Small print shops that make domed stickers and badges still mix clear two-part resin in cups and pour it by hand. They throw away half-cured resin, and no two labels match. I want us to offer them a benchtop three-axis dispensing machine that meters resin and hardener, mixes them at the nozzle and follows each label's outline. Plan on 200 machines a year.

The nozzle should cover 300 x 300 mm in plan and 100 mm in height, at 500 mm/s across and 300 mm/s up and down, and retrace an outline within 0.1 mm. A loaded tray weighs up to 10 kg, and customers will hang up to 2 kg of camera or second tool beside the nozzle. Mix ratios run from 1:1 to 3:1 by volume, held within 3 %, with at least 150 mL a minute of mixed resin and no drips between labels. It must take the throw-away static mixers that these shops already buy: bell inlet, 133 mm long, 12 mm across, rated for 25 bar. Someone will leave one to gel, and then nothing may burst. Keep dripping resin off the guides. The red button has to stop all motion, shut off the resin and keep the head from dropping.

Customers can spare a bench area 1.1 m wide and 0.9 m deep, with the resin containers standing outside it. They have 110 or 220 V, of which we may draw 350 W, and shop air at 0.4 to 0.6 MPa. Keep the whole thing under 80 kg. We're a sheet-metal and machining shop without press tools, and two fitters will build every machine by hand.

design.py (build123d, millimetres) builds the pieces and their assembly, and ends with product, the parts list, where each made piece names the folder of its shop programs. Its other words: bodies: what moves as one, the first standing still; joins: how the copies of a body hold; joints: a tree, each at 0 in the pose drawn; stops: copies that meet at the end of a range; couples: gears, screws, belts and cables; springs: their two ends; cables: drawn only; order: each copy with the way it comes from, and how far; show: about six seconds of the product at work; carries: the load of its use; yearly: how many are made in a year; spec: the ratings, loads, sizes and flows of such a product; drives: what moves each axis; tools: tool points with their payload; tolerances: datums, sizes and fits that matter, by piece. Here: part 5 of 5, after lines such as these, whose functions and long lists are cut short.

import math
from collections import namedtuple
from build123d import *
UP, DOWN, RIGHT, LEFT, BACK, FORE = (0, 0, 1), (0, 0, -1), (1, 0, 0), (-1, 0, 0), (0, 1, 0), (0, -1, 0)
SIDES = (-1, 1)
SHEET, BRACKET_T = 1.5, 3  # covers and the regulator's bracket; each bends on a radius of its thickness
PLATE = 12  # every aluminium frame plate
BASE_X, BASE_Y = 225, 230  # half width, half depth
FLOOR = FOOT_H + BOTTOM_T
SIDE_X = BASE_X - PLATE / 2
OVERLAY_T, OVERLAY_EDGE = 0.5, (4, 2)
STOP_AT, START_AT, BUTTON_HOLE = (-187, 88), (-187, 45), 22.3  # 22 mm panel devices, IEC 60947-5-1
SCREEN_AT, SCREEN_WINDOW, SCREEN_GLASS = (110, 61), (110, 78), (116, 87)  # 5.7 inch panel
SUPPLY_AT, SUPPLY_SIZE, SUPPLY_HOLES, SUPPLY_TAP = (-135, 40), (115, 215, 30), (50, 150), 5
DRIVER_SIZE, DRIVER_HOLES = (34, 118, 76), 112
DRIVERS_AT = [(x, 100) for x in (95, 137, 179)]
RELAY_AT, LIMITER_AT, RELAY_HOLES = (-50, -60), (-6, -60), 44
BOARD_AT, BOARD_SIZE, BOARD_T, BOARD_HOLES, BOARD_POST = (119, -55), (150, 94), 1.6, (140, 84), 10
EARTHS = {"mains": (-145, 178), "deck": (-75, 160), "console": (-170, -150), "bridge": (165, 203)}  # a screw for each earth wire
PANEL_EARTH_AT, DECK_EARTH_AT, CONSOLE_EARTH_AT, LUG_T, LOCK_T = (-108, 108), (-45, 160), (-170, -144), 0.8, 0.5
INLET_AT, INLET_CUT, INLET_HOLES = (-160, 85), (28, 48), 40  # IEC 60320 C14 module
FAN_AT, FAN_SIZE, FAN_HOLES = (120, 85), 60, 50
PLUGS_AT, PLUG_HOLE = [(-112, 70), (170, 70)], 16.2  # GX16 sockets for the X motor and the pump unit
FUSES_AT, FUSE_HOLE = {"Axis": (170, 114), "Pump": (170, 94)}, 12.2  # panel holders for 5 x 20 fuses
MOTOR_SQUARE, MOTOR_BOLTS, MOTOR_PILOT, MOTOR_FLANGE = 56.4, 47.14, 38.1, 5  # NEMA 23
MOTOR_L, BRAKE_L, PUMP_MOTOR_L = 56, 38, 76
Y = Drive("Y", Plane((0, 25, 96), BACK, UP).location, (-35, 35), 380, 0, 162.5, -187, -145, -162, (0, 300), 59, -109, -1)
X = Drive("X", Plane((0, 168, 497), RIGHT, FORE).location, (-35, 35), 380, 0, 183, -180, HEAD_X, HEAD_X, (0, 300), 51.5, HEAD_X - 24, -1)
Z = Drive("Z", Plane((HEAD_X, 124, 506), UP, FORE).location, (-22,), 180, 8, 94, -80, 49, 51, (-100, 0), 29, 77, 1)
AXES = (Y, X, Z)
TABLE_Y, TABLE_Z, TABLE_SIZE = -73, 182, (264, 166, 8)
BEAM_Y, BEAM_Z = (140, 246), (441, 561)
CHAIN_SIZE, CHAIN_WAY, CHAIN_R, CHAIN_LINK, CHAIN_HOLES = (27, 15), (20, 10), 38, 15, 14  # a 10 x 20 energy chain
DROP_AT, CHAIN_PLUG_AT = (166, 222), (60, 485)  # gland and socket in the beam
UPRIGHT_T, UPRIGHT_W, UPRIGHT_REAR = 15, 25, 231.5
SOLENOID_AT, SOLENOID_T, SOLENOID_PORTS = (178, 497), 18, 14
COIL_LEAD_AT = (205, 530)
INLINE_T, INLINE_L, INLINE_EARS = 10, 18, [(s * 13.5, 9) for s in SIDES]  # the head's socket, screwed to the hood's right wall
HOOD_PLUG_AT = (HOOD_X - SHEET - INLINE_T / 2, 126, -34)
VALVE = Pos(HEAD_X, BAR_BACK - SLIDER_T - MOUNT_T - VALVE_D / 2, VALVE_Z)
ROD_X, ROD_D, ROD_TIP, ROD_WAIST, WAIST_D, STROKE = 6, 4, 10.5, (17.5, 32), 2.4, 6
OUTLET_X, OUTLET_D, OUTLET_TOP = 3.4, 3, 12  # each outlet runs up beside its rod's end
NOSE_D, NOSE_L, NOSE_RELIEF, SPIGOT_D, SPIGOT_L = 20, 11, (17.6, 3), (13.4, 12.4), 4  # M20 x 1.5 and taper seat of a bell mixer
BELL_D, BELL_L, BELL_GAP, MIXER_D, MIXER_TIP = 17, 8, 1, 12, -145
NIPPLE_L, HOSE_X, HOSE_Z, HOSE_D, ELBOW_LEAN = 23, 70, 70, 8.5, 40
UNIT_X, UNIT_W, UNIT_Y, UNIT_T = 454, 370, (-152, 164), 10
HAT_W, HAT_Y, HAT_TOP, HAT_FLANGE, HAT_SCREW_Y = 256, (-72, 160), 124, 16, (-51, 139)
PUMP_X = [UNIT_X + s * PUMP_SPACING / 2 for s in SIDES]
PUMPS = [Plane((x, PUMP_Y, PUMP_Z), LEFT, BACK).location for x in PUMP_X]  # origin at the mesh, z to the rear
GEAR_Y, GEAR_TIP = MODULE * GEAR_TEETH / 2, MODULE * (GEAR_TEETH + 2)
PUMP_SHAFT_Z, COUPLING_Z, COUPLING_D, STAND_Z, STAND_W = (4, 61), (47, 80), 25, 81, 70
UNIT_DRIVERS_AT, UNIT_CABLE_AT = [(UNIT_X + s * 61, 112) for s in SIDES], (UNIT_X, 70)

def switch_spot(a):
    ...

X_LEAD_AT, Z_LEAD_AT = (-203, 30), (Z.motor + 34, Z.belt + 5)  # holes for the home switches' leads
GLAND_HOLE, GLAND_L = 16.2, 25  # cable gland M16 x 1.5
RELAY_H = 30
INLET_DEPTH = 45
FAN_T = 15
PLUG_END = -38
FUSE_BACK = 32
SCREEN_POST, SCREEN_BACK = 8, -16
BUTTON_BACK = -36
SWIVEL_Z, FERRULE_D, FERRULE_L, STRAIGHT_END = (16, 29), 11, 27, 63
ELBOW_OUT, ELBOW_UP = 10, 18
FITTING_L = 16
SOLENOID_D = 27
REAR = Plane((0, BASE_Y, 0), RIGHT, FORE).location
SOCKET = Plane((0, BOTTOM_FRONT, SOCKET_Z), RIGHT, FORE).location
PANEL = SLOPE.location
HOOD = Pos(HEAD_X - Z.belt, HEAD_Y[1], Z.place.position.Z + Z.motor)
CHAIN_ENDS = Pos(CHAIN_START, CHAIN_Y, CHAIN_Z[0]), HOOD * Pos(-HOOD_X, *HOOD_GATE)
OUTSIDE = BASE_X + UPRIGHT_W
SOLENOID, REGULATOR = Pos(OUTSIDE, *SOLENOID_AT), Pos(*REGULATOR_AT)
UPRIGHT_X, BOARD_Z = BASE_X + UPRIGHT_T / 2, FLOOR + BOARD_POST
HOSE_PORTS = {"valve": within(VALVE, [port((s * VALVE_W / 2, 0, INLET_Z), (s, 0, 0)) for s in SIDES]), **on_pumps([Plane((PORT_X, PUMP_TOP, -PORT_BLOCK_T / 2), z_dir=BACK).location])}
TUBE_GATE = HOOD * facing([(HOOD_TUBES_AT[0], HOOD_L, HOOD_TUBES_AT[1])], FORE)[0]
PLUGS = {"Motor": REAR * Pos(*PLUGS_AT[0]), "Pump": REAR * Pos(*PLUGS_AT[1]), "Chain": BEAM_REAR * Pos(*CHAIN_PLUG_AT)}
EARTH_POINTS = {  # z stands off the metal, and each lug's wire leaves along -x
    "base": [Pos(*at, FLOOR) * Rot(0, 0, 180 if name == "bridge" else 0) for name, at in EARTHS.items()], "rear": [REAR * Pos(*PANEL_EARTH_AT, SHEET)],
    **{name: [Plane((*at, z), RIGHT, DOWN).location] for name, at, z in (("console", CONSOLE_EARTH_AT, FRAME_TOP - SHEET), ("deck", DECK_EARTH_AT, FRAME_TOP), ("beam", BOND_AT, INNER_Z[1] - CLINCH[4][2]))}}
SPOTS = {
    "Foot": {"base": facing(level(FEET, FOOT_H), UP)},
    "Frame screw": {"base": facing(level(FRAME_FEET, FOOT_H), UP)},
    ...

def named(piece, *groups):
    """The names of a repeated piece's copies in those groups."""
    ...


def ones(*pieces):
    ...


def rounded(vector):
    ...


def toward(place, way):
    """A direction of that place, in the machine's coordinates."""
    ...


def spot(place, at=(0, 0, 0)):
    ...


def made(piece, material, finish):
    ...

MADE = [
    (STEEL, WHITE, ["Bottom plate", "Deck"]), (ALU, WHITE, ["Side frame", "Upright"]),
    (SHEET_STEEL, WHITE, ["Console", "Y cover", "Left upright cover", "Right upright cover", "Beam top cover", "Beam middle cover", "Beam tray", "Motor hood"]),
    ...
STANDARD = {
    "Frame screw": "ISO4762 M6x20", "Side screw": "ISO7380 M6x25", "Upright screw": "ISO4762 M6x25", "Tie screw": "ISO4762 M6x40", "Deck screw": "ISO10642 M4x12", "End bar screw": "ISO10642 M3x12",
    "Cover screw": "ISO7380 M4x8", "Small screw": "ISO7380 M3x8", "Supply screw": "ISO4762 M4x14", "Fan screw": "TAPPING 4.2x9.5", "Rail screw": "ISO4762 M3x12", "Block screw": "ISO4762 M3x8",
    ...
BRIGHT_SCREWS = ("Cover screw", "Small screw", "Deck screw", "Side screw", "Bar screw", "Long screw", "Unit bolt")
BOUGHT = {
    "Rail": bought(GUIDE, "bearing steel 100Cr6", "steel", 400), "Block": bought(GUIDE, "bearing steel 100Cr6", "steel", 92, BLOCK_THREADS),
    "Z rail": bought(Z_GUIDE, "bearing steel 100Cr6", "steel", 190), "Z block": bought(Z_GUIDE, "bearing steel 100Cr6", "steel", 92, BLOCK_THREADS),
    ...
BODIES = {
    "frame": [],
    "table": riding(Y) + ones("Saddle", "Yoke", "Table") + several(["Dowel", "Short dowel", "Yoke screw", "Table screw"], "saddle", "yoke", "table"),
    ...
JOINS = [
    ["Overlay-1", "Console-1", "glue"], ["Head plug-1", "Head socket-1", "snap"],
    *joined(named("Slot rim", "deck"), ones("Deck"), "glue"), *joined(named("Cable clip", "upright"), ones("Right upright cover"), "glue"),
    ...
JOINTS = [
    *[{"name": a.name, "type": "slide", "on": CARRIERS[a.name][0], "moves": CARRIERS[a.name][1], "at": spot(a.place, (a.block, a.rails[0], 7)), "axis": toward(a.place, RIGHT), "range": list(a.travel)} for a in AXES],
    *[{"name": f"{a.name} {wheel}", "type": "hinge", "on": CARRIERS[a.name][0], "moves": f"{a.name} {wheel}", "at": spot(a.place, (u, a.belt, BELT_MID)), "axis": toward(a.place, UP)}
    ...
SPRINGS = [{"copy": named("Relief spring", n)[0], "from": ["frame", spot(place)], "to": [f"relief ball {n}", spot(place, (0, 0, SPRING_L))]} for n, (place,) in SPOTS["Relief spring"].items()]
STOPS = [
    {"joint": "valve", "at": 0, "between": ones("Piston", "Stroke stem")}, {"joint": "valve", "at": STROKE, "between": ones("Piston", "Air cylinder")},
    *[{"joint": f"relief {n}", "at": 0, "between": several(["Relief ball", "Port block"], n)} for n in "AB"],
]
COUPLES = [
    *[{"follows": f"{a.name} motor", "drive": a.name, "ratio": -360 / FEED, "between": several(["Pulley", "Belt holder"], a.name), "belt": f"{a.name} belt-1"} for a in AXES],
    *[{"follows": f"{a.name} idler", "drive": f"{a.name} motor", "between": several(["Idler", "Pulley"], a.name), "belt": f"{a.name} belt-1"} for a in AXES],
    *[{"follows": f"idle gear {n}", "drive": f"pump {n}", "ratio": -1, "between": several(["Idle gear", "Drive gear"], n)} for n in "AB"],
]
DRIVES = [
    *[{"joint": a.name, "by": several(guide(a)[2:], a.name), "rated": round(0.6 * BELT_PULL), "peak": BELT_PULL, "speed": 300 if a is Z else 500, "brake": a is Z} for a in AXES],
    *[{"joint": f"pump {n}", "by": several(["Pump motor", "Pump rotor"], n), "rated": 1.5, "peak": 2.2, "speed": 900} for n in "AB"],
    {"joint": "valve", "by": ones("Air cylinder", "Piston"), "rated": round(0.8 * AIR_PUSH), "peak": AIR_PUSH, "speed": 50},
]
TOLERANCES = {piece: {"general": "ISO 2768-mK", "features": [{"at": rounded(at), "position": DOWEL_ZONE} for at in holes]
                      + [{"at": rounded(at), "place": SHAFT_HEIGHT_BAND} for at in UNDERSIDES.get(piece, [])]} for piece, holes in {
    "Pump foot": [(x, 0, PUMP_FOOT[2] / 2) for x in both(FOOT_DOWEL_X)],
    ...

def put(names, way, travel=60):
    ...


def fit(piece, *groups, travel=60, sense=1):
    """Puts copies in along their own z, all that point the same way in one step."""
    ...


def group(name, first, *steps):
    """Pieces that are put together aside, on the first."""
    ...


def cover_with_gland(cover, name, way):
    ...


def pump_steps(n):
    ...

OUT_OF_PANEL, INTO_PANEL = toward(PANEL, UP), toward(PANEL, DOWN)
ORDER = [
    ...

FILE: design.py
    *group("valve", ones("Fluid block"), fit("Seat seal", "valve"), fit("Seal sleeve", "valve"), fit("Rod seal", "valve"), put(["@spacer"], UP), put(["@cylinder"], UP), put(["@piston"], UP, 80), put(ones("Cap seal"), UP),
           put(["@cap"], UP), fit("Valve screw", "valve"), fit("Air elbow", "valve"), put(ones("Flush cock", "Cock lever"), RIGHT), fit("Nipple", "valve"),
           put(ones("Valve mount"), BACK), fit("Deck screw", "valve")),
    *put(["@valve"], FORE), *fit("Deck screw", "mount"), *put(ones("Mixer"), DOWN, 20), *put(ones("Mixer nut"), DOWN, 150), *fit("Bent hose end", "valve"),
    *put(ones("Unit plate"), RIGHT), *put(named("Motor stand", "A", "B"), UP), *fit("Dowel", "stand"), *fit("Stand screw", "unit"), *pump_steps("A"), *pump_steps("B"), *fit("Unit washer", "unit", travel=100), *fit("Unit bolt", "unit", travel=100),
    *fit("Driver", "unit"), *fit("Cover screw", "unit drivers", travel=90), *cover_with_gland("Unit cover", "unit", UP), *fit("Cover screw", "unit cover", travel=130),
    *fit("Straight hose end", "A", "B"), *put(ones("Motor plug", "Pump plug", "Chain plug"), BACK),
]


# ---------------------------------------------------------------- cables, tubes and hoses
def line(d, finish, leaves, stops, arrives):
    """A cable through points. A body's name among the stops holds the points after it; a pair is a point with its direction."""
    body, held = "frame", []
    for stop in stops:
        if isinstance(stop, str):
            body = stop
        else:
            held.append((body, *(stop if len(tuple(stop)) == 2 else (stop, None))))
    points = [Vector(at) for _, at, _ in held]
    ways = [leaves, *[(b - a).normalized() + (c - b).normalized() for a, b, c in zip(points, points[1:], points[2:])], arrives]
    return {"d": d, "finish": finish, "through": [[body, rounded(at), rounded(Vector(given or way).normalized())] for (body, at, given), way in zip(held, ways)]}


# the controller's headers, from the middle of the board
HEADERS = {"Y": (-55, 40), "X": (-38, 40), "Z": (-21, 40), "pumps": (-2, 40), "head": (19, 40), "bridge": (39, 40), "fan": (56, 40),
           "power": (-68, 16), "relay": (-69, -14), "monitor": (-69, -26), "stop": (-56, -40), "start": (-43, -40), "Y home": (-29, -40), "serial": (-13, -40), "screen": (30, -40)}


def header(name):
    return BOARD_AT[0] + HEADERS[name][0], BOARD_AT[1] + HEADERS[name][1], BOARD_Z + BOARD_T


def terminal(k, along):
    return DRIVERS_AT[k][0], DRIVERS_AT[k][1] + along, FLOOR + DRIVER_SIZE[2]


def unit_terminal(k, along):
    return UNIT_DRIVERS_AT[k][0] + along, UNIT_DRIVERS_AT[k][1], UNIT_T + DRIVER_SIZE[2]


def supply_terminal(x):
    return SUPPLY_AT[0] + x, SUPPLY_AT[1] + SUPPLY_SIZE[1] / 2 - 7, FLOOR + SUPPLY_SIZE[2] - 10


def relay_terminal(x, y, at=RELAY_AT):
    return at[0] + x, at[1] + y, FLOOR + RELAY_H


def fuse_terminal(name, up, back=0):
    """On a holder's end, or so far back on its side."""
    return spot(REAR, (FUSES_AT[name][0], FUSES_AT[name][1] + up, FUSE_BACK - back))


def lug(name):
    """Where an earth wire leaves its lug on the bottom plate."""
    return spot(EARTH_POINTS["base"][list(EARTHS).index(name)], (-16, 0, 2 + LOCK_T))


def far_lug(name):
    return spot(EARTH_POINTS[name][0], (-16, 0, 2 + LOCK_T))


def mouth(piece, group_name, k=0, out=FITTING_L):
    return spot(SPOTS[piece][group_name][k], (0, 0, out))


def climb(y, y_between, z=94):
    """Out through the side frame and up inside the right upright's cover."""
    x = OUTSIDE - (UPRIGHT_W - UPRIGHT_T + SHEET) / 2
    return [((SIDE_X, y, z), RIGHT), ((x, y, z + 28), UP), ((x, y_between, 376), UP), ((x, y, 426), UP)]


def chain(dy, ends=(12, -CHAIN_LINK)):
    """Through the energy chain, from the comb of its foot in the tray to the comb of its flange on the motor hood."""
    foot, flange = CHAIN_ENDS
    return [*[(spot(foot, (x, dy, 0)), LEFT) for x in ends], "head", *[(spot(flange, (x, dy, 0)), RIGHT) for x in ends[::-1]]]


def air_line(k):
    """The loop behind the hood pays out as the tool goes down."""
    s, (x, y, z) = SIDES[k], spot(TUBE_GATE)
    elbow = SPOTS["Air elbow"]["valve"][k]
    return line(4, "clear", BACK, [mouth("Valve line fitting", "solenoid", k), (252, 250 + 3 * s, 484 + 5 * s), ((200, 276 + 3 * s, 457), LEFT), *chain(4.5 + 2.5 * s), ((x + 6 + 2 * s, 270.5 + 2.5 * s, 544), UP),
                                   ((x + 2 * s, y - 3, z), BACK), ((x + 2 * s, y + 5, z), BACK), *[(x + 3 * s, *at) for at in TUBE_LOOP], (-164 + 3 * s, 128, 678), (-150 + 3 * s, 75, 663), (-138 + 3 * s, 48 - 2 * s, 630),
                                   "tool", ((-127.5, 39 - 7 * s, 545), DOWN), spot(elbow, (0, ELBOW_UP, ELBOW_OUT))], toward(elbow, FORE))


BLACK_CABLE, GREY_CABLE, RED_WIRE, EARTH_WIRE = "black rubber", "grey plastic", "red plastic", "green plastic"
INLET_BACK, SOCKET_BACK = BASE_Y - INLET_DEPTH, BASE_Y - 10
(X_PLUG, X_PLUG_Z), (UNIT_PLUG, UNIT_PLUG_Z) = PLUGS_AT
TUBE_LOOP = [(336, 563), (366, 600), (340, 644), (270, 654), (200, 666)]
HOSE_A = [(-204, 32, 609), (-129, 23, 707), (-2, 6, 750)], [(324, -62, 638), (401, -94, 470), (394, -112, 275)]
HOSE_B = [(-68, 30, 551), (26, 13, 685), (164, -16, 785)], [(403, -66, 760), (480, -93, 620), (489, -113, 420), (490, -117, 290)]
# Rails: mains 110/220 V 3 A from the fused, switched inlet to the supply. Earth wires run from the inlet to the bottom plate and the rear panel,
#   and from the bottom plate to deck, console and the beam's bonding screw, each on a screw or stud of its own with a toothed washer.
#   24 V 14.6 A from the supply: 1.5 A through the board's resettable 2 A fuse to controller, screen, fan, sensors, brake, solenoid and relay coil;
#   9 A (red) through the stop relay's make contact and the inrush limiter, which holds the drivers' charging current under 10 A each time the relay closes
#   and then bridges its resistor (it has a black lead of its own), to the two fuses in the rear panel:
#   10 A for the three axis drivers, which two-core links join, and 5 A for the pump socket and its cable. Black wires lead back. 5 V 0.5 A and 3.3 V 0.2 A are made on the board.
# Stop button: in series with the relay's coil, the brake and the solenoid, so it cuts the drives, sets the brake and shuts the valve. On the board, 470 uF behind 47 ohm and a diode hold the relay's coil alone for 0.2 to 0.6 s,
#   while the controller ramps X and Y down; the board blocks their step pulses after 0.15 s and all others at once, without the processor.
#   The relay's force-guided break contact goes to header "monitor": with a welded make contact it stays open, and the controller won't start again.
# Y motor 2.8 A: driver 1, lead under the bed. X motor 2.8 A: driver 2, the 4-pole rear socket and the black cable up to the beam.
# Z motor 2.8 A: driver 3, the 9-pole socket in the beam, the chain cable and the plug in the hood. That way also takes the brake's output and the Z home input from header "head";
# Pump motors 3 A: drivers 4 and 5 under the blue cover; their 24 V (3 A in all) and step signals come through the 8-pole rear socket.
#   A blocked pump takes 0.3 N m and runs on through its relief valve, at 17 to 20 bar.
# X home input and solenoid output: header "bridge", up the right upright. Y home, start, fan, screen and data socket: a header each. No encoders: control is open loop.
CABLES = [
    line(6, BLACK_CABLE, FORE, [(INLET_AT[0], INLET_BACK, 85), supply_terminal(-35)], DOWN),
    line(3, EARTH_WIRE, FORE, [(INLET_AT[0] - 8, INLET_BACK, 68), (-179, 166, 50), (-176, 174, 32), lug("mains")], RIGHT),
    line(3, EARTH_WIRE, FORE, [(INLET_AT[0] + 8, INLET_BACK, 102), (-147, 172, 108), (-134, 185, 113), (-134, 214, 110), far_lug("rear")], RIGHT),
    line(3, EARTH_WIRE, LEFT, [lug("deck"), ((-105, 158, 45), UP), ((-105, 158, 118), UP), ((-85, 160, 136), RIGHT), far_lug("deck")], RIGHT),
    line(3, EARTH_WIRE, LEFT, [lug("console"), ((-203, -150, 46), UP), ((-203, -145, 121), UP), far_lug("console")], RIGHT),
    line(3, EARTH_WIRE, RIGHT, [lug("bridge"), ((197, 203, 45), UP), ((199, 203, 86), UP), *climb(203, 219, 102), ((SIDE_X, 204, 451), LEFT), ((172, 203, 452), LEFT), (140, 214, 485), (145, 234, 542), far_lug("beam")], RIGHT),
    line(5, RED_WIRE, UP, [supply_terminal(25), (-100, 105, 76), (-62, -10, 76), relay_terminal(-6, 8)], DOWN),
    line(5, RED_WIRE, UP, [relay_terminal(6, 8), ((-28, -52, 72), RIGHT), relay_terminal(-6, 8, LIMITER_AT)], DOWN),
    line(2, BLACK_CABLE, UP, [relay_terminal(0, 8, LIMITER_AT), (-12, -34, 72), (-50, 0, 64), (-110, 70, 62), (-124, 126, 66), supply_terminal(10)], DOWN),
    line(5, RED_WIRE, UP, [relay_terminal(6, 8, LIMITER_AT), (22, -32, 76), (85, 4, 72), ((116, 42, 64), BACK), ((116, 158, 64), BACK), (138, 174, 88), (158, 176, 112), fuse_terminal("Axis", 2)], BACK),
    line(3, RED_WIRE, FORE, [fuse_terminal("Axis", -2), ((170, 189, 103), DOWN), fuse_terminal("Pump", 0)], BACK),
    line(4, RED_WIRE, UP, [fuse_terminal("Axis", 5, 6), (168, 188, 135), (170, 135, 134), terminal(2, 8)], DOWN),
    line(3, RED_WIRE, DOWN, [fuse_terminal("Pump", -5, 6), (UNIT_PLUG, SOCKET_BACK, UNIT_PLUG_Z + 4)], BACK),
    line(4, GREY_CABLE, UP, [supply_terminal(40), (-80, 115, 70), (10, -10, 70), header("power")], DOWN),
    line(5, BLACK_CABLE, UP, [supply_terminal(10), (-113, 112, 76), (-20, 44, 66), (62, 24, 58), ((106, 28, 92), UP), (102, 70, 134), terminal(0, 8)], DOWN),
    *[line(5, GREY_CABLE, UP, [terminal(k, 20), ((sum(x for x, _ in DRIVERS_AT[k:k + 2]) / 2, 117, 123), RIGHT), terminal(k + 1, 14)], DOWN) for k in (0, 1)],
    line(3, BLACK_CABLE, UP, [terminal(2, 20), (174, 148, 122), (172, 176, 88), (UNIT_PLUG + 3, SOCKET_BACK, UNIT_PLUG_Z)], BACK),
    *[line(3, GREY_CABLE, UP, [header(name), (28, y, 72), (x - 32, y, 72), relay_terminal(x, -8)], DOWN) for name, x, y in (("relay", 6, -68), ("monitor", -6, -78))],
    *[line(4, GREY_CABLE, UP, [header(a.name), (DRIVERS_AT[k][0] + 2, 25, 112), terminal(k, -35)], DOWN) for k, a in enumerate(AXES)],
    line(4, GREY_CABLE, UP, [header("pumps"), (150, 20, 75), ((158, 60, 75), BACK), ((158, 160, 75), BACK), (UNIT_PLUG, SOCKET_BACK, UNIT_PLUG_Z - 3)], BACK),
    line(4, GREY_CABLE, UP, [header("head"), (160, 15, 108), (170, 70, 130), terminal(2, 0)], DOWN),
    *[line(1.5, colour, UP, [Vector(header("fan")) + (1.25 * s, 0, 0), (198, 20, 55 + s), ((203, 160, 50 + s), BACK), (170, 190, 45 + s), (FAN_AT[0] + 20 + s, BASE_Y - SHEET - FAN_T, FAN_AT[1] - 27)], BACK)
      for s, colour in zip(SIDES, (RED_WIRE, BLACK_CABLE))],
    *[line(3, GREY_CABLE, UP, [header(name), (20, y, 60), ((-100, y, 66), LEFT), ((-171, -129, z), FORE), spot(PANEL, (*at, OVERLAY_T + BUTTON_BACK))], OUT_OF_PANEL) for name, at, y, z in (("stop", STOP_AT, -100, 78), ("start", START_AT, -108, 54))],
    line(3, GREY_CABLE, UP, [header("Y home"), (40, -90, 70), (-65, -98, 75), (-82, -104, 91), spot(Y.place, (switch_spot(Y)[0], switch_spot(Y)[1] + 6.7, 5))], RIGHT),
    line(3, GREY_CABLE, UP, [header("serial"), ((102, -129, 58), FORE), (50, -180, 42), spot(SOCKET, (0, 0, -10))], FORE),
    line(4, GREY_CABLE, UP, [header("screen"), ((140, -129, 64), FORE), spot(PANEL, (SCREEN_AT[0] + 25, SCREEN_AT[1], SCREEN_BACK))], OUT_OF_PANEL),
    line(5, BLACK_CABLE, UP, [terminal(0, 38), (98, 165, 120), (88, 187, 82), (62, 187, 45), spot(Y.place, (Y.motor, -MOTOR_SQUARE / 2, -58))], LEFT),
    line(5, BLACK_CABLE, UP, [terminal(1, 38), (130, 168, 122), (100, 176, 80), (50, 150, 66), (-40, 146, 66), (-100, 175, 70), (X_PLUG, SOCKET_BACK, X_PLUG_Z)], BACK),
    line(6, BLACK_CABLE, BACK, [(X_PLUG, BASE_Y - PLUG_END, X_PLUG_Z), (-90, 316, 90), (0, 326, 112), (105, 314, 130), (195, 282, 150), ((241, 238, 205), UP), ((241, 238, 300), UP), (205, 243, 350), ((*DROP_AT, BEAM_Z[0] - GLAND_L), UP),
                                (*DROP_AT, X.place.position.Z - MOTOR_SQUARE / 2)], UP),
    line(7, BLACK_CABLE, UP, [terminal(2, 38), (182, 166, 128), (192, 189, 106), *climb(191, 185), ((SIDE_X, 191, 456), LEFT), ((110, 194, 458), LEFT), (68, 205, 478), spot(PLUGS["Chain"], (0, 0, 10))], BACK),
    line(7, BLACK_CABLE, BACK, [spot(PLUGS["Chain"], (0, 0, PLUG_END)), ((38, 306, 484), LEFT), (15, 284, 478), (0, 264, 459), *chain(-5.5), spot(HOOD * Pos(*HOOD_PLUG_AT), (0, 0, -INLINE_L))], UP),
    line(7, BLACK_CABLE, UP, ["head", spot(HOOD * Pos(*HOOD_PLUG_AT), (0, 0, INLINE_L)), spot(Z.place, (Z.motor + 14, Z.belt - 18, -PLATE - MOTOR_L - BRAKE_L))], FORE),
    line(3, GREY_CABLE, UP, ["head", spot(HOOD, (-14, MOTOR_L + BRAKE_L - 10, MOTOR_SQUARE / 2)), ((-176, 200, 634), FORE), (-170, 155, 634), (spot(Z.place, (*Z_LEAD_AT, -PLATE)), FORE), (spot(Z.place, (*Z_LEAD_AT, 0)), FORE),
                             (-176, 111, 628), spot(Z.place, (switch_spot(Z)[0] + 3.5, switch_spot(Z)[1] - 4.5, 10))], DOWN),
    line(4, GREY_CABLE, UP, [header("bridge"), (196, 15, 72), ((204, 160, 80), BACK), (205, 190, 92), *climb(199, 206), ((SIDE_X, 199, 456), LEFT), ((150, 206, 462), LEFT), (-100, 215, 515), (-185, 212, 527),
                             (spot(X.place, (*X_LEAD_AT, -PLATE)), FORE), (spot(X.place, (*X_LEAD_AT, 0)), FORE), spot(X.place, (switch_spot(X)[0] - 2, switch_spot(X)[1] - 6.7, 11))], UP),
    line(3, BLACK_CABLE, UP, [header("bridge"), (196, 8, 62), ((205, 45, 64), BACK), ((207, 165, 68), BACK), (203, 196, 88), *climb(205, 213), ((242, COIL_LEAD_AT[0], 515), UP), ((OUTSIDE + 2, *COIL_LEAD_AT), RIGHT), (264, 208, 540),
                              spot(SOLENOID, (SOLENOID_T / 2, SOLENOID_D / 2, 54))], FORE),
    line(7, BLACK_CABLE, BACK, [(UNIT_PLUG, BASE_Y - PLUG_END, UNIT_PLUG_Z), (190, 308, 42), (238, 288, 8), ((258, 225, 4), FORE), ((300, 169, 4), RIGHT), ((360, 170, 4), RIGHT), (420, 226, 20), (450, 226, 56), ((UNIT_X, HAT_Y[1] + GLAND_L, UNIT_CABLE_AT[1]), FORE),
                                ((UNIT_X, HAT_Y[1] - 9, UNIT_CABLE_AT[1]), FORE), unit_terminal(0, 45)], (-1, -0.6, 0)),
    line(5, GREY_CABLE, UP, [unit_terminal(0, 38), ((UNIT_X, 112, 108), RIGHT), unit_terminal(1, -38)], DOWN),
    *[line(5, BLACK_CABLE, UP, [unit_terminal(k, 0), (PUMP_X[k], 92, 108), spot(PUMPS[k], (0, GEAR_Y + 12, STAND_Z + PLATE + PUMP_MOTOR_L))], FORE) for k in (0, 1)],
    line(CHAIN_SIZE[1], "black plastic", LEFT, chain(0, [-CHAIN_LINK]), RIGHT),
    # air: regulator to solenoid valve, and on to both ends of the cylinder
    line(6, "clear", FORE, [mouth("Air fitting", "regulator"), (283, 130, 365), (271, 130, 443), (261, 130, 478), mouth("Air fitting", "solenoid")], BACK),
    air_line(0), air_line(1),
    # resin: braided pressure hoses, and suction tubes that lead off to the containers
    *[line(HOSE_D, "stainless steel", UP, ["tool", spot(VALVE, (s * HOSE_X, 0, HOSE_Z)), "head", *near, "frame", *far, mouth("Straight hose end", n, out=STRAIGHT_END)], DOWN)
      for s, n, (near, far) in zip(SIDES, "AB", (HOSE_A, HOSE_B))],
    line(8, "#9aa6a8 plastic", FORE, [mouth("Suction fitting", "A"), (401, -205, 50), (395, -298, 18), (370, -410, 4)], (-0.2, -1, 0)),
    line(8, "#9aa6a8 plastic", FORE, [mouth("Suction fitting", "B"), (540, -208, 46), (548, -298, 15), (520, -420, 4)], (-0.2, -1, 0)),
]
DOME = {"pump A": 720, "pump B": 360}  # two parts of resin to one of hardener

product = {
    "name": "Benchtop three-axis epoxy doming dispenser with twin metering pumps",
    "yearly": 200,
    "pieces": {**{name: entry for material, finish, pieces in MADE for piece in pieces for name, entry in made(piece, material, finish).items()},
               **{piece: {"bought": name, **({"finish": "zinc steel"} if piece in BRIGHT_SCREWS else {})} for piece, name in STANDARD.items()}, **BOUGHT},
    "bodies": BODIES,
    "joins": JOINS,
    "joints": JOINTS,
    "couples": COUPLES,
    "drives": DRIVES,
    "stops": STOPS,
    "springs": SPRINGS,
    "tolerances": TOLERANCES,
    "tools": [{"on": "Mixer-1", "at": spot(VALVE, (0, 0, MIXER_TIP)), "payload_kg": 2}, {"on": "Table-1", "at": [0, TABLE_Y, TABLE_Z + TABLE_SIZE[2]], "payload_kg": 10}],
    "carries": [{"on": ["Table-1"], "newtons": 100}],
    "cables": CABLES,
    "order": ORDER,
    "show": [
        {"move": {"X": 75, "Y": 55}, "seconds": 0.7}, {"move": {"Z": -96}, "seconds": 0.7}, {"move": {"valve": STROKE}, "seconds": 0.2},
        *[{"move": {"X": x, "Y": y, **{pump: k * angle for pump, angle in DOME.items()}}, "seconds": 0.8, "steady": True} for k, (x, y) in enumerate(((245, 55), (245, 165), (75, 165), (75, 55)), 1)],
        {"move": {"valve": 0}, "seconds": 0.2}, {"move": {"Z": 0}, "seconds": 0.7}, {"move": {"X": 300, "Y": 300}, "seconds": 0.8}, {"move": {"X": 0, "Y": 0}, "seconds": 1},
    ],
    "spec": {"grams": 70000, "volts": 220, "watts": 350, "flows": [
        {"of": fluid, "bar": 25, "in": spot(place, (0, 0, 4)), "out": spot(VALVE, (s * OUTLET_X, 0, -NOSE_L - 2)), "open": {"valve": STROKE}, "shut": {"valve": 0}, "bore": 1.5}
        for fluid, s, place in zip(("epoxy resin", "hardener"), SIDES, HOSE_PORTS["valve"])]},
}
